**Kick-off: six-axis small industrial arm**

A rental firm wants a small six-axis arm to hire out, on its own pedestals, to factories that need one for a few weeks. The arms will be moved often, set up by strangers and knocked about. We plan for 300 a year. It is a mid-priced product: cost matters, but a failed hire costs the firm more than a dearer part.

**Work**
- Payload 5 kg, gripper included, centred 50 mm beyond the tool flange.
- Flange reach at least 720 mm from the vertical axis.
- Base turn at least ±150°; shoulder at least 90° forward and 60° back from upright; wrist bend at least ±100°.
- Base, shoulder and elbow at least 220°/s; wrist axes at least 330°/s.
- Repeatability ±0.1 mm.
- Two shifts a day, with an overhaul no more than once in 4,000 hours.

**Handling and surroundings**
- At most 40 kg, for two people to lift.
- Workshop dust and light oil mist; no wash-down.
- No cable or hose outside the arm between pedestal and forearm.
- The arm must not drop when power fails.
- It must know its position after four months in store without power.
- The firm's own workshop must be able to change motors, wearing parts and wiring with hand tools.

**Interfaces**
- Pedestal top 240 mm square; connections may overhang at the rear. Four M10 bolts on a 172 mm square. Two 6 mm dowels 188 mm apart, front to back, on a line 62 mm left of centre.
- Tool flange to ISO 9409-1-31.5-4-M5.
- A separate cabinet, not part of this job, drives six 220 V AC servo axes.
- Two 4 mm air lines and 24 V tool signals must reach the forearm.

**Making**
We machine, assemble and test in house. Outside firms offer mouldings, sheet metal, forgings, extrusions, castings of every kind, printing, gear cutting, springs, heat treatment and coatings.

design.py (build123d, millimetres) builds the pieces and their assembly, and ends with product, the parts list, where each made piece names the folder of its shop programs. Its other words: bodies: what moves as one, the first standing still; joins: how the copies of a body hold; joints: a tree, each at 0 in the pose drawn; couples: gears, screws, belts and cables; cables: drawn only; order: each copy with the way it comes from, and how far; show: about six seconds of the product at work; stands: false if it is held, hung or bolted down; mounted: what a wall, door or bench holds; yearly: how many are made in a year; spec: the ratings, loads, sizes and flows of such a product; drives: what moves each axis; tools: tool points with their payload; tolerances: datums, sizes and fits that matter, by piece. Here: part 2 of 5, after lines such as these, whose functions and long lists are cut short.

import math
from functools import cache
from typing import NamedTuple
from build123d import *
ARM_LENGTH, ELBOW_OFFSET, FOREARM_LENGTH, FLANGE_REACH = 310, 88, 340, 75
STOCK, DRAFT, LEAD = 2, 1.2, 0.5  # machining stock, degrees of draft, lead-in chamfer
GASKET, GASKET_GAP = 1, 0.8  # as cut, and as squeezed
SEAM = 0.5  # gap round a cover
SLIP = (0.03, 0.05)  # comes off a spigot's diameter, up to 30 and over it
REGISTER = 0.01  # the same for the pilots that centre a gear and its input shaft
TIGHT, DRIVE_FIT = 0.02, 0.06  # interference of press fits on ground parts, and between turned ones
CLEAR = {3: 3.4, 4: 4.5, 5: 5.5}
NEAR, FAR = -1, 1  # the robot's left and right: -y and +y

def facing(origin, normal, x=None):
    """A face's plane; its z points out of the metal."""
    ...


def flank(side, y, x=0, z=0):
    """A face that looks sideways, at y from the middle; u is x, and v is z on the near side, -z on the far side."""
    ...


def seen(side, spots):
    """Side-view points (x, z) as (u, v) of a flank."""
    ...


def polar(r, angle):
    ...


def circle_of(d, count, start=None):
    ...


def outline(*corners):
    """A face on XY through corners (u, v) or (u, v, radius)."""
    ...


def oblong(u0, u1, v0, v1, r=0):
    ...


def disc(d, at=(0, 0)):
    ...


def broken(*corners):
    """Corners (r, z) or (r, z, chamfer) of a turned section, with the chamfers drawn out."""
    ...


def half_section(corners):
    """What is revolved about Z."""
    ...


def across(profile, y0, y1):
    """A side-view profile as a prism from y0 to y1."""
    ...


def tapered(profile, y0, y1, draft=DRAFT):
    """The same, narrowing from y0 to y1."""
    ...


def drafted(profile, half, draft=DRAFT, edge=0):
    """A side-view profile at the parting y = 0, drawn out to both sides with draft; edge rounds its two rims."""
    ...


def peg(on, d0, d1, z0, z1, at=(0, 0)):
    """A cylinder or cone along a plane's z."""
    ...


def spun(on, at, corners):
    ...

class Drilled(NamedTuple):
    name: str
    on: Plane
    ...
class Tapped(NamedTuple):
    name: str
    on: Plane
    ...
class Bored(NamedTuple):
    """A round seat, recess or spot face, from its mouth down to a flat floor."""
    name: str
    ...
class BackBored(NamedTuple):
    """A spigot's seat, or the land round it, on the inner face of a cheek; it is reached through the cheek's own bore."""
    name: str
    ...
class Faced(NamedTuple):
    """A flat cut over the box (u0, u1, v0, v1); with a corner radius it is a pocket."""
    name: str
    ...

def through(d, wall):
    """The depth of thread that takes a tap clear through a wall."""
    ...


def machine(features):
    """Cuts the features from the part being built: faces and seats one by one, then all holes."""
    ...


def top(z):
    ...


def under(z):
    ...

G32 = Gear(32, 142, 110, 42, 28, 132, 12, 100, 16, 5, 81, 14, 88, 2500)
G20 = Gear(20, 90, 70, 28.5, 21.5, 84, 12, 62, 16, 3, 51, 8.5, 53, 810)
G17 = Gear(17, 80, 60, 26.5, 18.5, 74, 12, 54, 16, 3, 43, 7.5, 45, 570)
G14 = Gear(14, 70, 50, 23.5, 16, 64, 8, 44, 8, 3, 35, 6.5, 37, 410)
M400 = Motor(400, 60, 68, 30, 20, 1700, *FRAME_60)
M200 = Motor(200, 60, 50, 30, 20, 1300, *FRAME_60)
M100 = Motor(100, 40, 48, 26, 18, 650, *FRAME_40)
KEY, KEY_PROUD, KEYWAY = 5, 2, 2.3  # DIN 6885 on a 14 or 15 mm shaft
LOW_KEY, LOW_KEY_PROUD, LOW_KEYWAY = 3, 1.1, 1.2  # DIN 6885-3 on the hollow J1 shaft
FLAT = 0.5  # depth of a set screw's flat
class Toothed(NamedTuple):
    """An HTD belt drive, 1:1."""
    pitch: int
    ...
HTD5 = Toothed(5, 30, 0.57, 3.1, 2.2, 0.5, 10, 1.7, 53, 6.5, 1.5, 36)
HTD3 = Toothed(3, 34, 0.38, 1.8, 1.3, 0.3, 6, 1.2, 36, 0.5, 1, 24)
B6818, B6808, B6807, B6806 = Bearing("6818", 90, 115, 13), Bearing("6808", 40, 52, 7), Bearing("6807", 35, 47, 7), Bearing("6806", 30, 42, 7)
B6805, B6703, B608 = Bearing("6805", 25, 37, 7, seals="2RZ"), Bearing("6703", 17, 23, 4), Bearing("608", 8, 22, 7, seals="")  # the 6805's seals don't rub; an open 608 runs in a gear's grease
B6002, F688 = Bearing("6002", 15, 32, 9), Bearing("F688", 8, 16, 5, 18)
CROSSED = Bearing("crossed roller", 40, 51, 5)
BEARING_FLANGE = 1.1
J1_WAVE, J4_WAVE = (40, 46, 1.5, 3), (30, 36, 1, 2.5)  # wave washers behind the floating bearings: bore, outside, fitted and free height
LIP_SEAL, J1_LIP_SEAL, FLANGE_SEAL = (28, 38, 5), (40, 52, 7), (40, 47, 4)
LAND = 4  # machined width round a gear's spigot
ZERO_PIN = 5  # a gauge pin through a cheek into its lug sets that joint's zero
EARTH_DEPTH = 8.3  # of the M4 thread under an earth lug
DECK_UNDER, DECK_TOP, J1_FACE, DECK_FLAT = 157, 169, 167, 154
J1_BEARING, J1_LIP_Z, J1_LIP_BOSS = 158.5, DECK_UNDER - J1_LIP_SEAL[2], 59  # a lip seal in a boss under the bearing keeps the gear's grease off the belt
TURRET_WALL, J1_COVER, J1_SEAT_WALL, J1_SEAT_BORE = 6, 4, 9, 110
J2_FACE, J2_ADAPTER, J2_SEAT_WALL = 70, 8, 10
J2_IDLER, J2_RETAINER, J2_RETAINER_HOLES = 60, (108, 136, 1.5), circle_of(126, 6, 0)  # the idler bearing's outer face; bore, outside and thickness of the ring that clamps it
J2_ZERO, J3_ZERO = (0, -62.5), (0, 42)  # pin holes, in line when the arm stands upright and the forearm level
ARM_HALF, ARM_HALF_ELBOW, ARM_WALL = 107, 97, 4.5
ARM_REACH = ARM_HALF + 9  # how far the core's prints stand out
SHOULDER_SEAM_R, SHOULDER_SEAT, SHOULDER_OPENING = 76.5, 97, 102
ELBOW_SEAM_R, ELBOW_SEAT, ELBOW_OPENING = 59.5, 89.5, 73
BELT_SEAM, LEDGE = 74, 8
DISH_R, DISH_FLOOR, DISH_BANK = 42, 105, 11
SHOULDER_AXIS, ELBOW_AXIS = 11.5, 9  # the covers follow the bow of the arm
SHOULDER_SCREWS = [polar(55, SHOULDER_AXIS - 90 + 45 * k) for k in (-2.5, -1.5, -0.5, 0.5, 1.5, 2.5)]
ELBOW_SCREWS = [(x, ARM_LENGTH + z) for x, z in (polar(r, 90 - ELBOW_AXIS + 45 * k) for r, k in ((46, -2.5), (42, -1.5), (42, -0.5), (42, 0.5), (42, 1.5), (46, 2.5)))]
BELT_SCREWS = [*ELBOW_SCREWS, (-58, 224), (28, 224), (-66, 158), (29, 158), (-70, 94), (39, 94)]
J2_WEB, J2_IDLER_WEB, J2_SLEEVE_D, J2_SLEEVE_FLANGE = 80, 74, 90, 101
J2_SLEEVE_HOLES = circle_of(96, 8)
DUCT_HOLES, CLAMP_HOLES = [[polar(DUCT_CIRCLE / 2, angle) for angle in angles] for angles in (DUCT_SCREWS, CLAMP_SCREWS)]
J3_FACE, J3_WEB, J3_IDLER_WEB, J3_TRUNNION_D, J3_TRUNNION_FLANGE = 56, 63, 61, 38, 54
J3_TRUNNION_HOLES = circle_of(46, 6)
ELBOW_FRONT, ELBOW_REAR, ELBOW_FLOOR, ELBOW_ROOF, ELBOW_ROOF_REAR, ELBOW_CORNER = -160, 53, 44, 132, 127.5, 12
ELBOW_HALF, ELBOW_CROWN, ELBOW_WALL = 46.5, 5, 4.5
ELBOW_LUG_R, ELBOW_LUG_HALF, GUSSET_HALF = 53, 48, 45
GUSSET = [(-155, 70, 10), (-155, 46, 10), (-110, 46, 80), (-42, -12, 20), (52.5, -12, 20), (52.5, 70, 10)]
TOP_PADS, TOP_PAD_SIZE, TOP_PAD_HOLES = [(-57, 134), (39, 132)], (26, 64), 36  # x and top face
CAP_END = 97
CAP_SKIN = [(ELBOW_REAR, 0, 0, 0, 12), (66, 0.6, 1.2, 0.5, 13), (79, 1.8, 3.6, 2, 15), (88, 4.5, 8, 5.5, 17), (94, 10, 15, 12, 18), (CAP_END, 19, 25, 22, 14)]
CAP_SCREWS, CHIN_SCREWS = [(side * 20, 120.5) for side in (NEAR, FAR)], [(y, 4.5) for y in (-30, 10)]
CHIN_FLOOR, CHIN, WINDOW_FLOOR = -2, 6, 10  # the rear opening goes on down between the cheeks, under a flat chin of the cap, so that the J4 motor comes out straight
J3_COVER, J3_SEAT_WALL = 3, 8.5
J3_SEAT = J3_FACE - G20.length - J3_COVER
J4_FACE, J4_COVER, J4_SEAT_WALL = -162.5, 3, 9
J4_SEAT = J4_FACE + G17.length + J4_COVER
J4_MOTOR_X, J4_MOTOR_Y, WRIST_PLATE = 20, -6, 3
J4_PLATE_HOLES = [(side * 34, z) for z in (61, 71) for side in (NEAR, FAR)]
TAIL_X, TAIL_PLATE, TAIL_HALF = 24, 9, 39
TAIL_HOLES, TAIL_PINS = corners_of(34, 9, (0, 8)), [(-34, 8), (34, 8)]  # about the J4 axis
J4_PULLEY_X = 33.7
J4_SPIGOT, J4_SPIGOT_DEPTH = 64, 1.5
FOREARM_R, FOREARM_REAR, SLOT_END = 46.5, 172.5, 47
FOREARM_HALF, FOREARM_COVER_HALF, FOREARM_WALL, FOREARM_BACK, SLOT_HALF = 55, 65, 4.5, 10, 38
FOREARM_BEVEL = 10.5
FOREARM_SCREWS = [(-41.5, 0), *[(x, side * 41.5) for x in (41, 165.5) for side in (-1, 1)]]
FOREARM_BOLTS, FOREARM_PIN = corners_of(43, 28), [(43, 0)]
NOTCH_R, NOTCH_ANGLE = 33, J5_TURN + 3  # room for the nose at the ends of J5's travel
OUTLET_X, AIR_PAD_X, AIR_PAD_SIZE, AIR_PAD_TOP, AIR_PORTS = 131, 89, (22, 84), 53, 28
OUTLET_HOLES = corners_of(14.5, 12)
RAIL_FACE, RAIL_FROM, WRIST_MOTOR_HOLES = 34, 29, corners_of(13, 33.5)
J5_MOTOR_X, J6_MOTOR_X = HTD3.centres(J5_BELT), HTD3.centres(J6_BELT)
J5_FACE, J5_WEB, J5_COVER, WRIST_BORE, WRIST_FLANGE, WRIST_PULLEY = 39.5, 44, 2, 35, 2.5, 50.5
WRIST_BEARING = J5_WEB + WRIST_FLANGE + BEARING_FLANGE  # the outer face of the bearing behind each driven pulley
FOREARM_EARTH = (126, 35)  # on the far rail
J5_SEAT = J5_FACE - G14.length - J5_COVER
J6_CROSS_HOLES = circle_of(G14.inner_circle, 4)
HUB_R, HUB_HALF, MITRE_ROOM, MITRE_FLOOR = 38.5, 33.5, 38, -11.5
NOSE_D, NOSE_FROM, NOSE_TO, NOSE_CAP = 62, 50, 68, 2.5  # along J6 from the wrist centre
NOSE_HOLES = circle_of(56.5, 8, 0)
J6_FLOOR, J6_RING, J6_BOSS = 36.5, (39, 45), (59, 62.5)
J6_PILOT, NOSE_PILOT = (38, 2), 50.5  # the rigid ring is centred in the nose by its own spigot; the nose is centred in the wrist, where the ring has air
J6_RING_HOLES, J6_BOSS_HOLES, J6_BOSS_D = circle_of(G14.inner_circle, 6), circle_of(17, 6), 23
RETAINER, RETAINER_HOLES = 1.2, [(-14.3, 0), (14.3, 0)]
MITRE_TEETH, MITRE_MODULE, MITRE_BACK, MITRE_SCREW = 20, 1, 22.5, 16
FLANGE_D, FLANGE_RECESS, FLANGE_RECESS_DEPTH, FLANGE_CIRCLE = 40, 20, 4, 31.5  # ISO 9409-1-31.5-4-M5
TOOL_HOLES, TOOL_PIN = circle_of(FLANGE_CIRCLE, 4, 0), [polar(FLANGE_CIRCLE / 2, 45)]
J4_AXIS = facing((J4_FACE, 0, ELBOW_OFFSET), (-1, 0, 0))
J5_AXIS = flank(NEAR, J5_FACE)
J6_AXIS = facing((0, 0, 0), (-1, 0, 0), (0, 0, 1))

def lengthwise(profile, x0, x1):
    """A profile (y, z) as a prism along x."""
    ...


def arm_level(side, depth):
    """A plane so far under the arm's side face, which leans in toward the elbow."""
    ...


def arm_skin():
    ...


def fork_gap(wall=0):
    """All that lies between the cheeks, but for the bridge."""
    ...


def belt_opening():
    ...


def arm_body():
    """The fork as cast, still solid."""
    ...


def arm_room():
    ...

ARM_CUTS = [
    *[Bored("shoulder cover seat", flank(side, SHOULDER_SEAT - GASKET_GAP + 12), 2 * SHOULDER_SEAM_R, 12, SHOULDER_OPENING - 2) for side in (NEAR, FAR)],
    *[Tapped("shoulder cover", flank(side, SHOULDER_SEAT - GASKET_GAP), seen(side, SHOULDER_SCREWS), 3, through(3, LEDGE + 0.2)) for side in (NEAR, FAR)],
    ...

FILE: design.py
def make_upper_arm():
    with BuildPart() as arm:
        add(arm_body())
        add(fork_gap(), mode=Mode.SUBTRACT)
        add(arm_room(), mode=Mode.SUBTRACT)
        machine(ARM_CUTS)
    return arm.part


# ---------------------------------------------------------------- elbow housing
def elbow_section(x, sides=0, roof=0, floor=0, corner=ELBOW_CORNER):
    """The crowned section (y, z) of the housing or its cap at x, drawn in by so much."""
    high = ELBOW_ROOF + (ELBOW_ROOF_REAR - ELBOW_ROOF) * (min(x, ELBOW_REAR) - ELBOW_FRONT) / (ELBOW_REAR - ELBOW_FRONT) - roof + 0.4
    low, half = ELBOW_FLOOR + floor - 0.4, ELBOW_HALF - sides
    fall = half * math.tan(math.radians(ELBOW_CROWN))
    return outline((0, high, 100), (-half, high - fall, corner), (-half, low + fall, corner), (0, low, 100), (half, low + fall, corner), (half, high - fall, corner))


def elbow_loft(rows, ruled=True):
    return Solid.make_loft([(Plane.YZ.offset(row[0]) * elbow_section(*row)).outer_wire() for row in rows], ruled)


def top_pad(x, z, size, foot=9):
    """A low oblong mound across a link's back, with sloping sides."""
    (length, width), lean = size, size[1] / 2 * math.tan(math.radians(DRAFT))

    def rim(out):
        u, v = length / 2 + out, width / 2 + out
        return outline((x + u + lean, 0), (x + u, v, u - 0.2), (x - u, v, u - 0.2), (x - u - lean, 0), (x - u, -v, u - 0.2), (x + u, -v, u - 0.2))

    with BuildPart() as pad:
        loft([Plane.XY.offset(z + up) * rim(out) for up, out in ((-foot, 6), (3, -6))])
        add(drafted(oblong(x - 40, x + 40, z - 20, z + 1.5 + lean), width), mode=Mode.INTERSECT)
    return pad.part


def rear_window():
    return oblong(ELBOW_WALL - GUSSET_HALF, GUSSET_HALF - ELBOW_WALL, WINDOW_FLOOR, 70, 5)


def chin_outline(inward=0):
    return oblong(inward + 0.5 - ELBOW_HALF, ELBOW_HALF - 0.5 - inward, CHIN_FLOOR + inward, 66, 4)


def cap_boss(y, z, r=5):
    """The section of a rib that takes one of the rear cap's screws."""
    return oblong(y - r, y + r, z - r, z + 14, r - 0.1)


@cache
def elbow_body():
    with BuildPart() as body:
        add(elbow_loft([(ELBOW_FRONT - 2 * STOCK,), (ELBOW_REAR + 2 * STOCK,)]))
        add(drafted(outline(*GUSSET), GUSSET_HALF, edge=8))
        add(drafted(disc(2 * ELBOW_LUG_R + 1), ELBOW_LUG_HALF))
        add(drafted(outline((ELBOW_REAR - 16, CHIN_FLOOR - 1), (ELBOW_REAR + 2 * STOCK, CHIN_FLOOR - 1), (ELBOW_REAR + 2 * STOCK, 64), (ELBOW_REAR - 16, 64)), ELBOW_HALF - 0.3))
        add([top_pad(x, z, TOP_PAD_SIZE) for x, z in TOP_PADS])
        add(drafted(oblong(ELBOW_FRONT - STOCK - 0.8, ELBOW_REAR + STOCK, -70, 150), 60), mode=Mode.INTERSECT)
    return body.part


@cache
def elbow_room():
    w, axis, bearing = ELBOW_WALL, flank(FAR, 0), ELBOW_LUG_HALF - B6807.width
    seat, idler = G20.outer / 2 - STOCK, B6807.outside / 2 - STOCK
    inner = lambda x: (x, w, w, w, ELBOW_CORNER - w)
    with BuildPart() as room:
        add(elbow_loft([inner(J4_SEAT + J4_SEAT_WALL), inner(ELBOW_REAR + 3)]))
        add(drafted(outline((-118, 59.5), (-39, -7, 15), (48, -7, 15), (48, 59.5)), GUSSET_HALF - w))
        add(peg(axis, 2 * (ELBOW_LUG_R - w), 2 * (ELBOW_LUG_R - w), 3 - bearing, J3_SEAT))
        add(lengthwise(rear_window(), 30, ELBOW_REAR + 3))
        add(peg(axis, 2 * ELBOW_LUG_R - 5, 2 * ELBOW_LUG_R - 5, J3_SEAT - J3_SEAT_WALL, 50), mode=Mode.SUBTRACT)  # the J3 gear's pot
        add(peg(axis, 58, 58, -50, 3 - bearing), mode=Mode.SUBTRACT)
        add([lengthwise(oblong(*sorted((side * 28, side * 50)), 56.5, 111, 2), 7, TAIL_X + STOCK) for side in (NEAR, FAR)], mode=Mode.SUBTRACT)  # ledges for the J4 plates
        add([lengthwise(cap_boss(y, z), ELBOW_REAR - 13, ELBOW_REAR + 5) for y, z in CAP_SCREWS], mode=Mode.SUBTRACT)
        add(lengthwise(oblong(-50, 50, -1, WINDOW_FLOOR), ELBOW_REAR - 13, ELBOW_REAR + 5), mode=Mode.SUBTRACT)  # the sill takes the chin's screws
        add([peg(top(z), 16, 22, -15, -5, (x, side * TOP_PAD_HOLES / 2)) for x, z in TOP_PADS[:1] for side in (NEAR, FAR)], mode=Mode.SUBTRACT)
        add(spun(axis, (0, 0), [(0, J3_SEAT - 3), (34, J3_SEAT - 3), (35, J3_SEAT + STOCK), (seat, J3_SEAT + STOCK), (seat, 49), (0, 49)]))
        add(spun(axis, (0, 0), [(0, -49), (idler, -49), (idler, -bearing - STOCK), (idler - 1, -bearing - STOCK), (idler - 1, -30), (0, -30)]))
        add(spun(J4_AXIS, (0, 0), [(0, 2), (G17.outer / 2 - STOCK, 2), (G17.outer / 2 - STOCK, J4_FACE - J4_SEAT + STOCK), (31, J4_FACE - J4_SEAT + STOCK), (31, -50), (0, -50)]))
    return room.part


def elbow_end(x, way):
    """A face across the housing: u is y, and v is z (to the rear) or -z (to the front), both from the J4 axis."""
    return facing((x, 0, ELBOW_OFFSET), (way, 0, 0))


def from_j4(spots):
    return [(y, z - ELBOW_OFFSET) for y, z in spots]


ELBOW_CUTS = [
    Bored("J3 gear seat", flank(FAR, ELBOW_LUG_HALF), G20.outer, ELBOW_LUG_HALF - J3_SEAT, 68, True),
    Tapped("J3 gear", flank(FAR, J3_SEAT), G20.outer_holes, 3, through(3, J3_SEAT_WALL)),
    Bored("J3 idler bearing", flank(NEAR, ELBOW_LUG_HALF), B6807.housing, B6807.width, 40, True),
    Drilled("J3 zero pin", flank(NEAR, ELBOW_LUG_HALF), [J3_ZERO], ZERO_PIN, 4, True),
    Faced("front", elbow_end(ELBOW_FRONT, -1), (-49, 49, -47, 47), STOCK + 1.5),
    Bored("J4 gear seat", elbow_end(ELBOW_FRONT, -1), G17.outer, J4_SEAT - ELBOW_FRONT, 62, True),
    Tapped("J4 gear", elbow_end(J4_SEAT, -1), G17.outer_holes, 3, through(3, J4_SEAT_WALL)),
    Faced("rear", elbow_end(ELBOW_REAR - GASKET_GAP, 1), (-49, 49, CHIN_FLOOR - ELBOW_OFFSET - 14, 49), STOCK + 2),
    Tapped("rear cap", elbow_end(ELBOW_REAR - GASKET_GAP, 1), from_j4(CAP_SCREWS + CHIN_SCREWS), 3, 8.5),
    *[Faced("tail plate seat", elbow_end(TAIL_X, 1), (*sorted((side * 26, side * 40.5)), -20, 26.5), STOCK + 1, 4.5) for side in (NEAR, FAR)],
    *[Faced("J4 motor plate seat", elbow_end(J4_MOTOR_X, 1), (*sorted((side * 26, side * 40.5)), -34, -6), 7, 4.5) for side in (NEAR, FAR)],
    Tapped("J4 motor plate", elbow_end(J4_MOTOR_X, 1), from_j4(J4_PLATE_HOLES), 4, 8.2),
    Tapped("tail plate", elbow_end(TAIL_X, 1), TAIL_HOLES, 4, 8.2),
    Drilled("tail plate dowels", elbow_end(TAIL_X, 1), TAIL_PINS, 4, 7, True),
    *[Faced("top pad", facing((x, 0, z), (0, 0, 1)), (-14, 14, -36, 36), 2.5) for x, z in TOP_PADS],
    *[Tapped("top pad", facing((x, 0, z), (0, 0, 1)), [(0, side * TOP_PAD_HOLES / 2) for side in (NEAR, FAR)], 4, 6) for x, z in TOP_PADS],
]


def make_elbow_housing():
    with BuildPart() as housing:
        add(elbow_body())
        add(elbow_room(), mode=Mode.SUBTRACT)
        machine(ELBOW_CUTS)
    return housing.part


# ---------------------------------------------------------------- forearm
def forearm_outline(r, rear, corner=0):
    """The side view: a half round about J5 and two straight edges."""
    ends = [(rear, v, corner) if corner else (rear, v) for v in (-r, r)]
    return outline((-r, r, r), (-r, -r, r), *ends)


def wrist_gap(wall=0):
    """The slot between the cheeks, with a round notch above and below for the nose."""
    with BuildPart() as gap:
        add(across(oblong(-70, SLOT_END + wall, -70, 70), -SLOT_HALF - wall, SLOT_HALF + wall))
        for way in (-1, 1):
            along = facing((0, 0, 0), (-math.cos(math.radians(NOTCH_ANGLE)), 0, way * math.sin(math.radians(NOTCH_ANGLE))))
            add(peg(along, 2 * (NOTCH_R + wall), 2 * (NOTCH_R + wall), 0, 95))
        if not wall:  # stock on the land round the J5 gear's spigot
            add(peg(flank(FAR, -SLOT_HALF), G14.inner + 2 * LAND - 2, G14.inner + 2 * LAND - 3, -1, 1.5), mode=Mode.SUBTRACT)
    return gap.part


@cache
def forearm_body():
    half = FOREARM_HALF - GASKET_GAP + STOCK
    lean = FOREARM_HALF * math.tan(math.radians(DRAFT))
    with BuildPart() as body:
        add(drafted(forearm_outline(FOREARM_R + lean, FOREARM_REAR + STOCK + lean), half))
        add(top_pad(AIR_PAD_X, AIR_PAD_TOP, AIR_PAD_SIZE, 7))
    return body.part


@cache
def forearm_room():
    r, back = FOREARM_R - FOREARM_WALL, FOREARM_REAR - FOREARM_BACK - STOCK
    with BuildPart() as room:
        add(across(forearm_outline(r, back, 3), -FOREARM_HALF - 3, FOREARM_HALF + 3))
        add(wrist_gap(FOREARM_WALL + 1), mode=Mode.SUBTRACT)
        for side in (NEAR, FAR):
            add(peg(flank(side, 0), 62, 56, SLOT_HALF + 2, J5_WEB + STOCK), mode=Mode.SUBTRACT)
            add([across(oblong(46, 148, *sorted((way * RAIL_FROM, way * 50)), 3), side * 26, side * (RAIL_FACE + STOCK)) for way in (-1, 1)], mode=Mode.SUBTRACT)
            add([peg(flank(side, 0), 8, 8, SLOT_HALF + 3, FOREARM_HALF + 4, at) for at in seen(side, FOREARM_SCREWS)], mode=Mode.SUBTRACT)
            add(peg(flank(side, 0), WRIST_BORE - 4, WRIST_BORE - 4, SLOT_HALF - 1.5 * (side == NEAR), FOREARM_HALF))
        add(peg(facing((back - 1, 0, 0), (1, 0, 0)), J4_SPIGOT - 4, J4_SPIGOT - 4, 0, 17))
    return room.part


FOREARM_END = facing((FOREARM_REAR, 0, 0), (1, 0, 0))
OUTLET_SEAT = FOREARM_R
FOREARM_CUTS = [
    *[Faced("cover seat", flank(side, FOREARM_HALF - GASKET_GAP), (-49, 178, -49, 49), STOCK + 1) for side in (NEAR, FAR)],
    *[Tapped("cover", flank(side, FOREARM_HALF - GASKET_GAP), seen(side, FOREARM_SCREWS), 3, 7.5) for side in (NEAR, FAR)],
    *[Faced("motor plate seat", flank(side, RAIL_FACE, x), (-25, 25, -41, 41), STOCK + 8, 6.5) for side, x in ((NEAR, J5_MOTOR_X), (FAR, J6_MOTOR_X))],
    *[Tapped("motor plate", flank(side, RAIL_FACE, x), WRIST_MOTOR_HOLES, 3, through(3, 8)) for side, x in ((NEAR, J5_MOTOR_X), (FAR, J6_MOTOR_X))],
    *[Faced("bolt seats", flank(side, 37), (FOREARM_REAR - FOREARM_BACK - 14, FOREARM_REAR - FOREARM_BACK, -39, 39), FOREARM_HALF - 37, 4.5) for side in (NEAR, FAR)],
    *[Bored("cartridge flange", flank(side, J5_WEB + STOCK + 1), G14.inner + 2, STOCK + 1, WRIST_BORE - 4) for side in (NEAR, FAR)],
    *[Bored("cartridge", flank(side, J5_WEB), WRIST_BORE, J5_WEB - SLOT_HALF + 2, WRIST_BORE - 4, True) for side in (NEAR, FAR)],
    BackBored("J5 land", flank(NEAR, SLOT_HALF), G14.inner + 2 * LAND - 1, 0, WRIST_BORE),
    BackBored("J5 spigot", J5_AXIS, G14.inner, J5_FACE - SLOT_HALF, WRIST_BORE),
    Drilled("J5 ring screws", flank(NEAR, J5_WEB), G14.inner_holes, CLEAR[3], J5_WEB - SLOT_HALF + 2),
    Tapped("J6 cross housing", flank(FAR, J5_WEB), J6_CROSS_HOLES, 3, through(3, J5_WEB - SLOT_HALF)),
    Faced("earth seat", flank(FAR, RAIL_FACE, *FOREARM_EARTH), (-7, 27, -5, 7), STOCK + 1, 4.5),
    Tapped("earth", flank(FAR, RAIL_FACE, *FOREARM_EARTH), [(0, 0)], 4, through(4, 8)),
    Faced("rear", FOREARM_END, (-57, 57, -48, 48), STOCK + 2),
    Bored("J4 spigot", FOREARM_END, J4_SPIGOT, FOREARM_BACK + STOCK + 1, J4_SPIGOT - 4, True),
    Drilled("J4 bolts", FOREARM_END, FOREARM_BOLTS, CLEAR[5], FOREARM_BACK + 1),
    Drilled("J4 dowel", FOREARM_END, FOREARM_PIN, 4, 7, True),
    Faced("air pad", facing((AIR_PAD_X, 0, AIR_PAD_TOP), (0, 0, 1)), (-14, 14, -45, 45), 2.5),
    Tapped("air ports", top(AIR_PAD_TOP), [(AIR_PAD_X, side * AIR_PORTS / 2) for side in (NEAR, FAR)], 5, through(5, AIR_PAD_TOP - FOREARM_R + FOREARM_WALL)),
    Faced("outlet seat", facing((OUTLET_X, 0, OUTLET_SEAT), (0, 0, 1)), (-21, 21, -19, 19), 2, 6.5),
    Bored("outlet", top(OUTLET_SEAT), 16, 6, spots=[(OUTLET_X, 0)]),
    Tapped("outlet", top(OUTLET_SEAT), [(OUTLET_X + x, y) for x, y in OUTLET_HOLES], 3, through(3, FOREARM_WALL)),
]


def make_forearm():
    with BuildPart() as forearm:
        add(forearm_body())
        add(wrist_gap(), mode=Mode.SUBTRACT)
        add(forearm_room(), mode=Mode.SUBTRACT)
        machine(FOREARM_CUTS)
    return forearm.part


# ---------------------------------------------------------------- wrist body
@cache
def wrist_casting():
    with BuildPart() as body:
        add(drafted(disc(2 * HUB_R + 1.4), HUB_HALF))
        add(peg(J6_AXIS, NOSE_D, NOSE_D, 0, NOSE_FROM + 5) & drafted(oblong(-NOSE_FROM - STOCK - 0.7, 0, -40, 40), HUB_HALF))
        for side, floor, d in ((NEAR, J5_SEAT + STOCK, G14.outer - 6), (FAR, 1, MITRE_ROOM - 6)):
            add(spun(flank(side, floor), (0, 0), [(0, 0), (d / 2, 0, 3), (d / 2 + 1.5, 40), (0, 40)]), mode=Mode.SUBTRACT)
    return body.part


WRIST_CUTS = [
    Bored("J5 gear seat", flank(NEAR, HUB_HALF), G14.outer, HUB_HALF - J5_SEAT, 0, True),
    Tapped("J5 gear", flank(NEAR, J5_SEAT), G14.outer_holes, 3, 7.8),
    Bored("J5 idler bearing", flank(FAR, HUB_HALF), B6806.housing, B6806.width, 30, True),
    Bored("mitre gear room", flank(FAR, HUB_HALF - B6806.width), MITRE_ROOM, HUB_HALF - B6806.width - MITRE_FLOOR),
    Faced("nose seat", J6_AXIS.offset(NOSE_FROM), (-33, 33, -33, 33), STOCK + 2),
    Bored("J6 gear", J6_AXIS.offset(NOSE_FROM), NOSE_PILOT, NOSE_FROM - J6_FLOOR, 0, True),
    Bored("J6 pinion bearings", J6_AXIS.offset(J6_FLOOR), B608.housing, 2 * B608.width, 0, True),
    Bored("pinion passage", J6_AXIS.offset(J6_FLOOR - 2 * B608.width), 18, 8),
    Tapped("nose", J6_AXIS.offset(NOSE_FROM), NOSE_HOLES, 3, 8),
    Tapped("bearing retainer", J6_AXIS.offset(J6_FLOOR), RETAINER_HOLES, 3, 6),
]


def make_wrist_body():
    with BuildPart() as wrist:
        add(wrist_casting())
        machine(WRIST_CUTS)
    return wrist.part


# ================================================================ covers: thin castings cut from the links' skins, faced and drilled
# Each has a body and a pocket, which a core forms.
COVER_WALL, COVER_SPOT, COVER_DRAFT = 4, 6, 3
SHOULDER_HEAD, ELBOW_HEAD, FOREARM_HEAD, CAP_HEAD = 6, 3.5, 2.5, 25  # metal under the screws' heads


def cover(body, pocket, cuts):
    with BuildPart() as part:
        add(body)
        add(pocket, mode=Mode.SUBTRACT)
        machine(cuts)
    return part.part


def cover_cuts(side, seat, spots, box, bearing, height):
    """The seat, and a counterbored hole for each M3 screw, whose head bears so far over the seat."""
    inner = facing((0, side * seat, 0), (0, -side, 0))
    (x0, x1, z0, z1) = box
    return [Faced("seat", inner, (x0, x1, *sorted((side * z0, side * z1))), STOCK + 0.5),
            Drilled("screws", inner, seen(-side, spots), CLEAR[3], height),
            Bored("screw heads", flank(side, seat + height), COVER_SPOT, height - bearing, spots=seen(side, spots))]


def cut_from_skin(side, seat, region):
    """The arm's skin over a seat and inside a region, with a narrow upright rim and stock under it."""
    with BuildPart() as part:
        add(arm_skin())
        add(tapered(region, side * (seat + 0.5), side * ARM_REACH, COVER_DRAFT), mode=Mode.INTERSECT)
        rim = part.faces().filter_by(Axis.Y).sort_by(Axis.Y)[0 if side == FAR else -1]
        extrude(rim, 0.5 + STOCK, (0, -side, 0))
    return part.part


def pocket_under(side, profile, seat, floor):
    """A hollow from under the seat up to a plane, with a rounded floor."""
    with BuildPart() as pocket:
        add(tapered(profile, side * (seat - STOCK - 1), side * (ARM_HALF + 1), 12))
        split(bisect_by=floor, keep=Keep.TOP if side == FAR else Keep.BOTTOM)
        fillet(pocket.faces().filter_by(GeomType.PLANE).sort_by(Axis.Y)[-1 if side == FAR else 0].edges(), 2.5)
    return pocket.part


@cache
def shoulder_cover_body(side):
    with BuildSketch() as region:
        add(disc(2 * (SHOULDER_SEAM_R - SEAM)))
        if side == FAR:
            add(oblong(-90, 90, BELT_SEAM - SEAM, 90), mode=Mode.SUBTRACT)
    dish = lambda grow: Rot(0, 0, SHOULDER_AXIS) * oblong(-DISH_R - grow, DISH_R + grow, -DISH_R - grow, 130 + grow, DISH_R + grow - 0.1)
    with BuildPart() as body:
        add(cut_from_skin(side, SHOULDER_SEAT, region.face()))
        loft([Plane.XZ.offset(-side * y) * dish(grow) for y, grow in ((DISH_FLOOR, 0), (DISH_FLOOR + 5, DISH_BANK + 1))], mode=Mode.SUBTRACT)
    return body.part


def shoulder_cover_pocket(side):
    big, small, apart, axis = SHOULDER_OPENING / 2 - 1, 36, 31, 90 + SHOULDER_AXIS  # an egg that points up the arm
    swing, tip = math.degrees(math.acos((big - small) / apart)), Vector(*polar(apart, axis))
    low = [Vector(*polar(big, axis + a)) for a in (swing, 180, -swing)]
    high = [tip + Vector(*polar(small, axis + a)) for a in (-swing, 0, swing)]
    egg = Face(Wire([Edge.make_three_point_arc(*low), Edge.make_line(low[2], high[0]), Edge.make_three_point_arc(*high), Edge.make_line(high[2], low[0])]))
    return pocket_under(side, egg, SHOULDER_SEAT, Plane.XZ.offset(-side * (DISH_FLOOR - COVER_WALL)))


def shoulder_cover_cuts(side):
    return cover_cuts(side, SHOULDER_SEAT, SHOULDER_SCREWS, (-78, 78, -78, 78), SHOULDER_HEAD, 14)


def make_left_shoulder_cover():
    return cover(shoulder_cover_body(NEAR), shoulder_cover_pocket(NEAR), shoulder_cover_cuts(NEAR))


def make_right_shoulder_cover():
    return cover(shoulder_cover_body(FAR), shoulder_cover_pocket(FAR), shoulder_cover_cuts(FAR))


def elbow_cover_body():
    return cut_from_skin(NEAR, ELBOW_SEAT, disc(2 * (ELBOW_SEAM_R - SEAM), (0, ARM_LENGTH)))


def elbow_cover_pocket():
    return pocket_under(NEAR, disc(ELBOW_OPENING + 1, (0, ARM_LENGTH - 2)), ELBOW_SEAT, arm_level(NEAR, COVER_WALL))


ELBOW_COVER_CUTS = cover_cuts(NEAR, ELBOW_SEAT, ELBOW_SCREWS, (-62, 62, ARM_LENGTH - 62, ARM_LENGTH + 56), ELBOW_HEAD, 11)


def make_elbow_cover():
    return cover(elbow_cover_body(), elbow_cover_pocket(), ELBOW_COVER_CUTS)


def belt_cover_body():
    return cut_from_skin(FAR, ELBOW_SEAT, oblong(-100, 100, BELT_SEAM + SEAM, 400))


def belt_cover_pocket():
    return pocket_under(FAR, belt_opening(), ELBOW_SEAT, arm_level(FAR, COVER_WALL))


BELT_COVER_CUTS = cover_cuts(FAR, ELBOW_SEAT, BELT_SCREWS, (-80, 60, BELT_SEAM - 2, ARM_LENGTH + 56), ELBOW_HEAD, 16)


def make_belt_cover():
    return cover(belt_cover_body(), belt_cover_pocket(), BELT_COVER_CUTS)


def forearm_level(y, inward, rear):
    return Plane.XZ.offset(y) * forearm_outline(FOREARM_R - inward, FOREARM_REAR - rear, 2)


def forearm_cover_body():
    with BuildPart() as body:
        loft([forearm_level(FOREARM_HALF - STOCK, -0.1, -0.1), forearm_level(FOREARM_HALF + 2.5, 0, 0), forearm_level(FOREARM_COVER_HALF, FOREARM_BEVEL, 3.5)], ruled=True)
    return body.part

def forearm_cover_pocket():
    with BuildPart() as pocket:
        loft([forearm_level(FOREARM_HALF - STOCK - 1, 4, 6), forearm_level(FOREARM_HALF + 1, 4.5, 6.5), forearm_level(FOREARM_COVER_HALF - 3.5, FOREARM_BEVEL + 1, 9)], ruled=True)
        add([peg(flank(NEAR, FOREARM_HALF), 8, 9.5, -STOCK - 2, 8, at) for at in FOREARM_SCREWS], mode=Mode.SUBTRACT)
    return pocket.part


FOREARM_COVER_CUTS = cover_cuts(NEAR, FOREARM_HALF, FOREARM_SCREWS, (-49, 176, -49, 49), FOREARM_HEAD, 11)


def make_forearm_cover():
    return cover(forearm_cover_body(), forearm_cover_pocket(), FOREARM_COVER_CUTS)


def rear_cap_body():
    with BuildPart() as body:
        add(elbow_loft([(ELBOW_REAR - STOCK, -0.1, -0.1, -0.1, ELBOW_CORNER), *CAP_SKIN[1:]], False))
        extrude(Plane.YZ.offset(ELBOW_REAR - STOCK) * chin_outline(), STOCK + CHIN, taper=COVER_DRAFT)
    return body.part


def rear_cap_pocket():
    w = COVER_WALL
    with BuildPart() as pocket:
        add(elbow_loft([(x - min(w, (x - 66) / 7) if k else x - STOCK - 1, a + w * (1 - k / 7), b + w * (1 - k / 7), c + w * (1 - k / 7), r - 3) for k, (x, a, b, c, r) in enumerate(CAP_SKIN)], False))
        extrude(Plane.YZ.offset(ELBOW_REAR - STOCK - 1) * rear_window(), STOCK + 1 + CHIN - w, taper=COVER_DRAFT)
        add([lengthwise(cap_boss(y, z, 4.5), ELBOW_REAR - STOCK - 2, CAP_END) for y, z in CAP_SCREWS], mode=Mode.SUBTRACT)
    return pocket.part


REAR_CAP_CUTS = [
    Faced("seat", elbow_end(ELBOW_REAR, -1), (-49, 49, -47, ELBOW_OFFSET - CHIN_FLOOR + 2), STOCK + 0.5),
    Drilled("screws", elbow_end(ELBOW_REAR, -1), [(y, -v) for y, v in from_j4(CAP_SCREWS)], CLEAR[3], CAP_HEAD + 1),
    Drilled("chin screws", elbow_end(ELBOW_REAR, -1), [(y, -v) for y, v in from_j4(CHIN_SCREWS)], CLEAR[3], CHIN + 1),
    Bored("screw heads", elbow_end(94, 1), COVER_SPOT, 94 - ELBOW_REAR - CAP_HEAD, spots=from_j4(CAP_SCREWS)),
    Bored("chin screw heads", elbow_end(ELBOW_REAR + CHIN, 1), COVER_SPOT, CHIN - FOREARM_HEAD, spots=from_j4(CHIN_SCREWS)),
]


def make_rear_cap():
    return cover(rear_cap_body(), rear_cap_pocket(), REAR_CAP_CUTS)


# ================================================================ turned pieces but for nose, cap and flange
class Flat(NamedTuple):
    """A flat for a set screw, or with a depth and KEY's width a keyway, on the +x side of a shaft."""
    name: str
    d: float
    start: float
    end: float
    keyway: float = 0  # its depth

    @property
    def on(self):
        return facing((self.d / 2 - (self.keyway or FLAT), 0, 0), (1, 0, 0), (0, 0, 1))

    def metal(self):
        shape = oblong(self.start, self.end, -KEY / 2, KEY / 2, KEY / 2) if self.keyway else oblong(self.start, self.end, -self.d / 2, self.d / 2)
        return [Solid.extrude(self.on * shape, (4, 0, 0))]


class Turned(NamedTuple):
    section: list  # (r, z), anticlockwise
    cuts: list = []


def turned(piece):
    with BuildPart() as part:
        revolve(half_section(piece.section), Axis.Z)
        machine(piece.cuts)
    return part.part


def spigot(d):
    """The radius of what slides into a bore of d."""
    return (d - SLIP[d > 30]) / 2


def register(d):
    """The same for a pilot that centres a gear or its input shaft."""
    return (d - REGISTER) / 2


def bolt_holes(z, spots, screw, wall):
    return Drilled("screw holes", top(z), spots, CLEAR[screw], wall + 0.5)


J1_TUBE_HOLES, J1_COVER_HUB, J1_COVER_RIM = circle_of(56, 4), 12, 17  # the rim round the guide tube's flange carries the turret's bracket and earth lug
TURRET_BRACKET_HOLES, TURRET_EARTH = [polar(38, angle) for angle in (-82, -64)], polar(38, -35)
J1_UPPER_SEAT = 1 + B6807.width + J1_WAVE[2]
J1_GEAR_COVER = Turned(broken((B6807.sliding_housing / 2, 0, LEAD), (register(G32.outer), 0, LEAD), (register(G32.outer), J1_COVER, LEAD), (43, J1_COVER), (43, J1_COVER_RIM, LEAD),
                              (33, J1_COVER_RIM, LEAD), (33, J1_COVER_HUB), (21, J1_COVER_HUB, LEAD), (21, J1_UPPER_SEAT), (B6807.sliding_housing / 2, J1_UPPER_SEAT)),
                       [bolt_holes(J1_COVER, G32.outer_holes, G32.screw, J1_COVER), Tapped("guide tube", top(J1_COVER_HUB), J1_TUBE_HOLES, 3, 6),
                        Tapped("bracket and earth", top(J1_COVER_RIM), [*TURRET_BRACKET_HOLES, TURRET_EARTH], 4, EARTH_DEPTH)])
J1_SHAFT_FROM, J1_SHAFT_TO, J1_PULLEY_Z, J1_BORE, J1_COLLAR = 127, J1_FACE + G32.length + 1 + B6807.width, 131.5, 29, 43.8
J1_NECK, J1_TEETH = 40.4, (4, HTD5.width + 7)  # along the pulley: a neck, by which it is held for cutting, and then the teeth
J1_TRACK = (J1_PULLEY_Z + J1_TEETH[1], J1_BEARING - 0.5)  # the lip seal runs here, on a hardened and ground face
J1_CIRCLIP = (33, 40, 1.5)  # DIN 471 for 35: groove, outside, thickness
J1_GROOVE = (J1_CIRCLIP[0] / 2, J1_PULLEY_Z - J1_CIRCLIP[2] - 0.1, J1_CIRCLIP[2] + 0.1)  # radius, from, width
J1_KEYWAY = Flat("keyway", B6807.bore, J1_PULLEY_Z + 3, J1_PULLEY_Z + 15, LOW_KEY - LOW_KEY_PROUD)
J1_SHAFT = Turned(broken((J1_BORE / 2, J1_SHAFT_FROM, LEAD), (spigot(B6807.bore), J1_SHAFT_FROM, LEAD), (spigot(B6807.bore), J1_GROOVE[1]), J1_GROOVE[:2], (J1_GROOVE[0], J1_PULLEY_Z), (spigot(B6807.bore), J1_PULLEY_Z),
                         (spigot(B6807.bore), J1_TRACK[0]), (J1_LIP_SEAL[0] / 2, J1_TRACK[0], 1), (J1_LIP_SEAL[0] / 2, J1_TRACK[1]), (B6808.journal / 2, J1_BEARING), (B6808.journal / 2, J1_BEARING + B6808.width),
                         (J1_COLLAR / 2, J1_BEARING + B6808.width, 0.3), (J1_COLLAR / 2, J1_FACE + 0.5, 0.3), (B6807.journal / 2, J1_FACE + 0.5), (B6807.journal / 2, J1_SHAFT_TO, LEAD), (J1_BORE / 2, J1_SHAFT_TO, LEAD)), [J1_KEYWAY])
J1_TUBE_LENGTH, J1_TUBE_BORE = 99, 23
J1_GUIDE_TUBE = Turned(broken((J1_TUBE_BORE / 2, -J1_TUBE_LENGTH, 0.8), (13.5, -J1_TUBE_LENGTH, 0.4), (13.5, -2), (20.9, -2, LEAD), (20.9, 0), (32, 0, LEAD), (32, 3, LEAD), (J1_TUBE_BORE / 2, 3, 2)),
                       [bolt_holes(3, J1_TUBE_HOLES, 3, 3)])
J2_BOSS = 4  # the adapter's boss in the gear holds the lip seal, and keeps the tapped holes blind
J2_MOTOR_ADAPTER = Turned(broken((LIP_SEAL[1] / 2, -J2_BOSS, LEAD), (39, -J2_BOSS, LEAD), (39, 0), (register(G32.outer), 0, LEAD), (register(G32.outer), J2_ADAPTER, LEAD), (M400.spigot / 2, J2_ADAPTER, LEAD),
                                 (M400.spigot / 2, J2_ADAPTER - 3.5), (16.5, J2_ADAPTER - 3.5), (16.5, LIP_SEAL[2] - J2_BOSS), (LIP_SEAL[1] / 2, LIP_SEAL[2] - J2_BOSS)),
                          [bolt_holes(J2_ADAPTER, G32.outer_holes, G32.screw, J2_ADAPTER), Tapped("motor", top(J2_ADAPTER), M400.holes, 5, 8.2)])
FLANGE_WEB, SLEEVE_MOUTH = 3, 2.5  # of sleeves and cartridges; the chamfer over which the harness leaves a sleeve
FLOAT = 1  # left at a floating bearing's shoulder, so that the gear alone locates the joint


def trunnion(bore, bearing, pilot, flange, web, lug, holes):
    """A sleeve through a cheek, z = 0 on the cheek's web, whose end slides into the idler bearing in the lug."""
    shoulder, end, r = lug - web + FLOAT, lug - web - bearing.width, bearing.sliding_journal / 2
    step = [(r, shoulder), (spigot(pilot), shoulder, LEAD), (spigot(pilot), 0)] if pilot > bearing.bore else [(r, 0)]
    return Turned(broken((bore / 2, end, 1), (r, end, LEAD), *step, (flange / 2, 0, LEAD), (flange / 2, FLANGE_WEB, LEAD), (bore / 2, FLANGE_WEB, SLEEVE_MOUTH)), [bolt_holes(FLANGE_WEB, holes, 3, FLANGE_WEB)])


J2_SLEEVE_BORE, J3_TRUNNION_BORE = 83, 28  # the J2 motor's flange, 81 across its corners, passes the sleeve
J2_SLEEVE = trunnion(J2_SLEEVE_BORE, B6818, J2_SLEEVE_D, J2_SLEEVE_FLANGE, J2_IDLER_WEB, J2_IDLER, J2_SLEEVE_HOLES)
J2_SLEEVE.cuts.append(Tapped("duct and clamp", top(FLANGE_WEB), DUCT_HOLES + CLAMP_HOLES, 3, through(3, FLANGE_WEB)))
J3_TRUNNION = trunnion(J3_TRUNNION_BORE, B6807, J3_TRUNNION_D, J3_TRUNNION_FLANGE, J3_IDLER_WEB, ELBOW_LUG_HALF, J3_TRUNNION_HOLES)


def gear_cover(g, web):
    """It closes a gear's brim side, z = 0 on the seat; its hub reaches into the cup, and the input shaft's inner bearing floats in it."""
    r, floor, mouth = B608.sliding_housing / 2, web + 1.5 - FLOAT, web + 1.5 + B608.width
    return Turned(broken((0, 0), (register(g.outer), 0, LEAD), (register(g.outer), web, LEAD), (r + 3, web), (r + 3, mouth, LEAD), (r, mouth, LEAD), (r, floor), (0, floor)), [bolt_holes(web, g.outer_holes, 3, web)])


# The J3 and J5 input shafts have a bearing on each side of the wave generator. At J3 they stand 33.5 apart and the belt pulls 18 outside:
# 150 N of belt pull are 230 N on the 6002, whose 5.6 kN last 80,000 h at 3000 rpm. At J5, 60 N are 90 N on a 608.
J3_GEAR_COVER, J5_GEAR_COVER = gear_cover(G20, J3_COVER), gear_cover(G14, J5_COVER)
J3_INNER, J5_INNER = J3_FACE - G20.length + 1.5, J5_FACE - G14.length + 1.5  # where the shafts and their inner bearings begin
J3_PULLEY_Y, J3_RETAINER_HOLES = 70.5, circle_of(40, 3)
J3_BEARING, J5_BEARING = J3_PULLEY_Y - B6002.width, WRIST_BEARING - B608.width
J3_CARTRIDGE = Turned(broken((13.5, -5), (register(G20.cup), -5, LEAD), (register(G20.cup), 0), (G20.inner / 2 - 0.5, 0, LEAD), (G20.inner / 2 - 0.5, FLANGE_WEB, LEAD), (24, FLANGE_WEB),
                             (24, J3_PULLEY_Y - J3_WEB, LEAD), (B6002.housing / 2, J3_PULLEY_Y - J3_WEB, LEAD), (B6002.housing / 2, J3_BEARING - J3_WEB), (13.5, J3_BEARING - J3_WEB)),
                      [bolt_holes(FLANGE_WEB, G20.inner_holes, 3, FLANGE_WEB), Tapped("retainer", top(J3_PULLEY_Y - J3_WEB), J3_RETAINER_HOLES, 3, 6)])
WRIST_RIM = [(register(WRIST_BORE), 0), (G14.inner / 2 + 0.5, 0, LEAD), (G14.inner / 2 + 0.5, WRIST_FLANGE, LEAD)]
J5_LIP, J5_MOUTH = J5_BEARING - J5_WEB, WRIST_BEARING - J5_WEB  # the bearing lies between a lip, against which the wave generator pulls it, and a retainer
J5_CARTRIDGE = Turned(broken((9.3, J5_LIP - 1), (register(WRIST_BORE), J5_LIP - 1, LEAD), *WRIST_RIM, (18.5, WRIST_FLANGE), (18.5, J5_MOUTH, 0.3), (B608.housing / 2, J5_MOUTH, 0.3), (B608.housing / 2, J5_LIP), (9.3, J5_LIP)),
                      [bolt_holes(WRIST_FLANGE, G14.inner_holes, 3, WRIST_FLANGE), Tapped("retainer", top(J5_MOUTH), RETAINER_HOLES, 3, 5.7)])
CROSS_STEPS = [MITRE_BACK + BEARING_FLANGE - J5_WEB, HUB_HALF - B6806.width - J5_WEB, HUB_HALF + FLOAT - J5_WEB]
# Both bearings are pressed on the cross shaft, which stands on the anvil. Their outer rings slide into the housing, and their flanges locate it between them.
J6_CROSS_HOUSING = Turned(broken((F688.sliding_housing / 2, CROSS_STEPS[0], 0.3), (12, CROSS_STEPS[0], LEAD), (12, CROSS_STEPS[1]), (B6806.sliding_journal / 2, CROSS_STEPS[1], LEAD), (B6806.sliding_journal / 2, CROSS_STEPS[2]),
                                 (register(WRIST_BORE), CROSS_STEPS[2], LEAD), *WRIST_RIM, (F688.sliding_housing / 2, WRIST_FLANGE, 0.3)), [bolt_holes(WRIST_FLANGE, J6_CROSS_HOLES, 3, WRIST_FLANGE)])

# The shafts' z is measured from the middle of their joint.
J3_CAM_FROM, J3_SHAFT_TO, J3_KEYS = 40, J3_PULLEY_Y + HTD5.teeth_to, [(41.5, 53.5), (J3_PULLEY_Y + 1.5, J3_PULLEY_Y + 13.5)]
J3_SHAFT = Turned(broken((0, J3_INNER), (B608.journal / 2, J3_INNER, LEAD), (B608.journal / 2, J3_INNER + B608.width), (6, J3_INNER + B608.width), (6, J3_CAM_FROM), (register(B6002.bore), J3_CAM_FROM, LEAD),
                         (register(B6002.bore), J3_BEARING - 1), (B6002.journal / 2, J3_BEARING - 0.5), (B6002.journal / 2, J3_PULLEY_Y - 0.3), (spigot(M200.shaft), J3_PULLEY_Y - 0.3),
                         (spigot(M200.shaft), J3_SHAFT_TO, LEAD), (0, J3_SHAFT_TO)),
                  [Flat("keyway", d, *span, KEY - KEY_PROUD) for d, span in zip((B6002.bore, M200.shaft), J3_KEYS)])
PULLEY_SCREW = {HTD5: 4.2, HTD3: 5}  # where the set screw sits along a pulley
CAM_HUB = 6.5  # length of a wave generator's hub, with the set screw in its middle
J5_CAM_SCREW = J5_FACE - 0.5 - G14.cam - CAM_HUB / 2
J6_CAM_FACE = J6_RING[0] + 0.5
J6_CAM_SCREW = J6_CAM_FACE + 0.5 + G14.cam + CAM_HUB / 2


def wrist_shaft(start, end, screws):
    r = F688.bore / 2
    return Turned(broken((0, start), (r, start, LEAD), (r, end, LEAD), (0, end)), [Flat("set screw", 2 * r, z - 2.25, z + 2.25) for z in screws])


J5_SHAFT = wrist_shaft(J5_INNER, WRIST_PULLEY + HTD3.teeth_to, (J5_CAM_SCREW, WRIST_PULLEY + PULLEY_SCREW[HTD3]))
J6_CROSS_SHAFT = wrist_shaft(8, WRIST_PULLEY + HTD3.teeth_to, (MITRE_SCREW, WRIST_PULLEY + PULLEY_SCREW[HTD3]))
J6_PINION_SHAFT = wrist_shaft(8, J6_CAM_SCREW + CAM_HUB / 2, (MITRE_SCREW, J6_CAM_SCREW))

# J4: z is the elbow housing's x
J4_BEARING_X, J4_SHOULDER_X, J4_BORE = J4_FACE - 1.5 - B6805.width, -128, 19
J4_TEETH_X = J4_PULLEY_X + HTD3.teeth_from
J4_SHAFT_END, J4_PULLEY_SCREW, J4_TUBE_FROM = 60, 21, J4_FACE - 13  # the set screw stands out behind the housing
J4_SHAFT = Turned(broken((J4_BORE / 2, J4_BEARING_X, LEAD), (B6805.journal / 2, J4_BEARING_X, LEAD), (B6805.journal / 2, J4_SHOULDER_X), (13.5, J4_SHOULDER_X), (13.5, TAIL_X),
                         (B6805.journal / 2, TAIL_X), (B6805.journal / 2, TAIL_X + B6805.width + 1), (spigot(B6805.bore), TAIL_X + B6805.width + 2), (spigot(B6805.bore), J4_SHAFT_END, LEAD), (J4_BORE / 2, J4_SHAFT_END, LEAD)),
                  [Flat("set screw", B6805.bore, J4_TEETH_X + J4_PULLEY_SCREW - 2.25, J4_TEETH_X + J4_PULLEY_SCREW + 2.25)])
MOUTH_THREAD, MOUTH_PITCH, MOUTH_SKIRT, MOUTH_RELIEF = 17, 0.5, 4, (17.2, 1.3)  # M17 x 0.5, which the 6703 slides over; the relief's diameter and width
J4_TUBE_BORE, J4_TUBE_TO = 15, J4_SHAFT_END + B6703.width + 1 + MOUTH_SKIRT
J4_GUIDE_TUBE = Turned(broken((J4_TUBE_BORE / 2, J4_TUBE_FROM, 0.3), (spigot(B6703.bore), J4_TUBE_FROM, 0.3), (spigot(B6703.bore), J4_TUBE_FROM + 4), (9, J4_TUBE_FROM + 4), (9, J4_SHAFT_END - 1),
                              (B6703.sliding_journal / 2, J4_SHAFT_END - 1), (B6703.sliding_journal / 2, J4_TUBE_TO, 0.3), (J4_TUBE_BORE / 2, J4_TUBE_TO, 0.3)))
J4_MOUTH = Turned(broken((MOUTH_THREAD / 2, -MOUTH_SKIRT, 0.3), (11.5, -MOUTH_SKIRT, LEAD), (11.5, 4, LEAD), (7.3, 4, 3), (7.3, 0), (MOUTH_RELIEF[0] / 2, 0), (MOUTH_RELIEF[0] / 2, -MOUTH_RELIEF[1]),
                         (MOUTH_THREAD / 2, -MOUTH_RELIEF[1])))  # a bell that is screwed on the tube's rear end and keeps the 6703 in, tumbled smooth
J4_GROMMET_D, J4_GROMMET_SEAT = 22, 3
J4_GEAR_COVER = Turned(broken((16.5, 0, LEAD), (spigot(G17.outer), 0, LEAD), (spigot(G17.outer), J4_COVER, LEAD), (23, J4_COVER), (23, 2 + LIP_SEAL[2], LEAD), (LIP_SEAL[1] / 2, 2 + LIP_SEAL[2], LEAD), (LIP_SEAL[1] / 2, 2), (16.5, 2)),
                       [bolt_holes(J4_COVER, G17.outer_holes, 3, J4_COVER)])

# J6: z runs from the wrist centre to the flange
# The thin rings of the crossed roller bearing go in by hand, so that no fit preloads its rollers. Both are clamped: the outer by the nose cap, the inner between the output hub and the flange.
J6_NIP = 0.05  # cap and hub seat as they clamp, and so stay flat; the front faces of nose and hub are turned to suit the width of their own bearing
J6_BEARING, J6_COLLAR, NOSE_SEAT = 59.5, 43, CROSSED.outside + REGISTER
J6_CLAMP, J6_WEB, CAP_UNDER = J6_BEARING + CROSSED.width, J6_BOSS[1] - 1.8, NOSE_TO - NOSE_CAP
J6_SEAL, HUB_HOLES, HUB_HEAD = J6_CLAMP + 1.8, circle_of(30.6, 8), 1.8
NOSE = Turned(broken((J6_PILOT[0] / 2, J6_RING[1], 0.3), (register(NOSE_PILOT), J6_RING[1], LEAD), (register(NOSE_PILOT), NOSE_FROM), (NOSE_D / 2, NOSE_FROM, 0.3), (NOSE_D / 2, CAP_UNDER - J6_NIP),
                     (NOSE_SEAT / 2, CAP_UNDER - J6_NIP, 0.3), (NOSE_SEAT / 2, J6_BEARING), (23.25, J6_BEARING), (23.25, J6_BEARING - 2.5), (J6_PILOT[0] / 2, J6_BEARING - 2.5)),
              [bolt_holes(CAP_UNDER - J6_NIP, NOSE_HOLES, 3, CAP_UNDER - NOSE_FROM), Tapped("rigid ring", under(J6_RING[1]), J6_RING_HOLES, 3, 5.5)])
NOSE_COVER = Turned(broken((22.6, J6_CLAMP), (spigot(CROSSED.outside), J6_CLAMP, 0.3), (spigot(CROSSED.outside), CAP_UNDER), (NOSE_D / 2, CAP_UNDER), (NOSE_D / 2, NOSE_TO, 0.3), (25, NOSE_TO),
                           (25, J6_SEAL + FLANGE_SEAL[2], 0.3), (FLANGE_SEAL[1] / 2, J6_SEAL + FLANGE_SEAL[2], 0.3), (FLANGE_SEAL[1] / 2, J6_SEAL), (22.6, J6_SEAL)), [bolt_holes(NOSE_TO, NOSE_HOLES, 3, NOSE_CAP)])
J6_HUB = Turned(broken((18.5, J6_BEARING - 1.5, 0.3), (J6_COLLAR / 2, J6_BEARING - 1.5, 0.3), (J6_COLLAR / 2, J6_BEARING), (register(CROSSED.bore), J6_BEARING), (register(CROSSED.bore), J6_CLAMP - J6_NIP, 0.3),
                       (J6_BOSS_D / 2, J6_CLAMP - J6_NIP, 0.3), (J6_BOSS_D / 2, J6_WEB, 0.3), (18.5, J6_WEB)),
                [Bored("screw heads", under(J6_WEB), 6, HUB_HEAD, spots=HUB_HOLES), Drilled("screw holes", under(J6_WEB + HUB_HEAD), HUB_HOLES, CLEAR[3], 2.5)])
TOOL_FLANGE = Turned(broken((0, J6_BOSS[1]), (spigot(J6_BOSS_D), J6_BOSS[1], 0.3), (spigot(J6_BOSS_D), J6_CLAMP), (J6_COLLAR / 2, J6_CLAMP), (J6_COLLAR / 2, J6_CLAMP + 1.3, 0.3), (FLANGE_D / 2, J6_CLAMP + 1.3),
                            (FLANGE_D / 2, FLANGE_REACH, LEAD), (FLANGE_RECESS / 2, FLANGE_REACH, LEAD), (FLANGE_RECESS / 2, FLANGE_REACH - FLANGE_RECESS_DEPTH), (0, FLANGE_REACH - FLANGE_RECESS_DEPTH)),
                     [Tapped("tool", top(FLANGE_REACH), TOOL_HOLES, 5, through(5, FLANGE_REACH - J6_CLAMP)), Drilled("tool pin", top(FLANGE_REACH), TOOL_PIN, 5, 6, True),
                      Tapped("flexspline", under(J6_BOSS[1]), J6_BOSS_HOLES, 4, 5.6), Tapped("hub", under(J6_CLAMP), HUB_HOLES, 3, 5)])


def make_j1_gear_cover():
    return turned(J1_GEAR_COVER)


def make_j1_hollow_shaft():
    return turned(J1_SHAFT)


def make_j1_guide_tube():
    return turned(J1_GUIDE_TUBE)


def make_j2_motor_adapter():
    return turned(J2_MOTOR_ADAPTER)


def make_j3_gear_cover():
    return turned(J3_GEAR_COVER)


def make_j5_gear_cover():
    return turned(J5_GEAR_COVER)


def make_j4_tube_mouth():
    return turned(J4_MOUTH)


def make_j6_output_hub():
    return turned(J6_HUB)


def make_j2_sleeve():
    return turned(J2_SLEEVE)


def make_j3_trunnion():
    return turned(J3_TRUNNION)


def make_j3_cartridge():
    return turned(J3_CARTRIDGE)


def make_j3_input_shaft():
    return turned(J3_SHAFT)


def make_j4_hollow_shaft():
    return turned(J4_SHAFT)


def make_j4_guide_tube():
    return turned(J4_GUIDE_TUBE)


def make_j4_gear_cover():
    return turned(J4_GEAR_COVER)


def make_j5_cartridge():
    return turned(J5_CARTRIDGE)


def make_j5_input_shaft():
    return turned(J5_SHAFT)


def make_j6_cross_housing():
    return turned(J6_CROSS_HOUSING)


def make_j6_cross_shaft():
    return turned(J6_CROSS_SHAFT)


def make_j6_pinion_shaft():
    return turned(J6_PINION_SHAFT)


def make_nose():
    return turned(NOSE)


def make_nose_cap():
    return turned(NOSE_COVER)


def make_tool_flange():
    return turned(TOOL_FLANGE)


# ---------------------------------------------------------------- pulleys
# Only a motor's pulley has two flanges. A belt is looped round it and then slid over the open end of the driven pulley, so it climbs no flange.
class Pulley(NamedTuple):
    section: list
    drive: Toothed
    teeth: tuple  # from the flange to the open end
    screw: tuple = ()  # the set screw's z, and the radii between which it is tapped
    keyway: float = 0  # from the axis to its floor


def solid_pulley(t, bore, step, hub, keyed, back=0, clear=0.5, flanged=True):
    """Its step, from -back to clear, bears on an inner ring."""
    r, collar = t.outside / 2, (t.collar + DRIVE_FIT) / 2
    front = [(hub / 2, clear, 0.3), (hub / 2, t.hub)] if hub else []
    end = [(collar, t.teeth_to), (collar, t.length, 0.3), (bore / 2, t.length, 0.3)] if flanged else [(bore / 2, t.teeth_to, 0.3)]
    return Pulley(broken((bore / 2, -back, 0.3), (step / 2, -back), (step / 2, clear), *front, (t.flange / 2, t.hub, 0.3), (t.flange / 2, t.teeth_from, 0.3), (r, t.teeth_from), (r, t.teeth_to), *end),
                  t, (t.teeth_from, t.teeth_to), (PULLEY_SCREW[t], hub / 2 or r, bore / 2), keyed * (bore / 2 + KEYWAY))


PULLEY_5M = solid_pulley(HTD5, M400.shaft, 22, 32, True)
PULLEY_3M = solid_pulley(HTD3, M100.shaft, 10.5, 0, False)
J3_PULLEY = solid_pulley(HTD5, M200.shaft, 22, 32, True, clear=1.8, flanged=False)
WRIST_INPUT_PULLEY = solid_pulley(HTD3, M100.shaft, 10.5, 0, False, back=WRIST_PULLEY - WRIST_BEARING, flanged=False)
J1_PULLEY = Pulley(broken((B6807.bore / 2, 0, 0.3), (J1_NECK / 2, 0, 0.3), (J1_NECK / 2, J1_TEETH[0]), *[(HTD5.outside / 2, z) for z in J1_TEETH], (B6807.bore / 2, J1_TEETH[1], 0.3)),
                   HTD5, J1_TEETH, keyway=B6807.bore / 2 + LOW_KEYWAY)
J4_HUB = J4_SHAFT_END - J4_TEETH_X
J4_PULLEY = Pulley(broken((B6805.bore / 2, 0, 0.3), (HTD3.outside / 2, 0), (HTD3.outside / 2, HTD3.width + 1), (HTD3.flange / 2, HTD3.width + 1, 0.3), (HTD3.flange / 2, J4_HUB + B6703.width, LEAD),
                          (B6703.housing / 2, J4_HUB + B6703.width, 0.3), (B6703.housing / 2, J4_HUB), (B6805.bore / 2, J4_HUB)), HTD3, (HTD3.width + 1, 0), (J4_PULLEY_SCREW, HTD3.flange / 2, B6805.bore / 2))


def pulley(p):
    t = p.drive
    with BuildPart() as part:
        revolve(half_section(p.section), Axis.Z)
        with BuildSketch(Plane.XY.offset(min(p.teeth))):
            with PolarLocations(0, t.teeth):
                add(t.gap())
        extrude(amount=abs(p.teeth[1] - p.teeth[0]), mode=Mode.SUBTRACT)
        if p.keyway:
            extrude(oblong(0, p.keyway, -KEY / 2, KEY / 2), max(z for _, z in p.section), mode=Mode.SUBTRACT)
        if p.screw:
            add(peg(facing((0, 0, p.screw[0]), (1, 0, 0)), 3, 3, 0, p.screw[1] + 1), mode=Mode.SUBTRACT)
    return part.part


def make_j3_input_pulley():
    return pulley(J3_PULLEY)


def make_wrist_input_pulley():
    return pulley(WRIST_INPUT_PULLEY)


def make_pulley_5m():
    return pulley(PULLEY_5M)


def make_pulley_3m():
    return pulley(PULLEY_3M)


def make_j1_hollow_pulley():
    return pulley(J1_PULLEY)


def make_j4_hollow_pulley():
    return pulley(J4_PULLEY)


PULLEY_FLANGE_5M, PULLEY_FLANGE_3M = [Turned([(t.collar / 2, 0), (t.flange / 2, 0), (t.flange / 2, t.rim), (t.collar / 2, t.rim)]) for t in (HTD5, HTD3)]


def make_pulley_flange_5m():
    return turned(PULLEY_FLANGE_5M)


def make_pulley_flange_3m():
    return turned(PULLEY_FLANGE_3M)
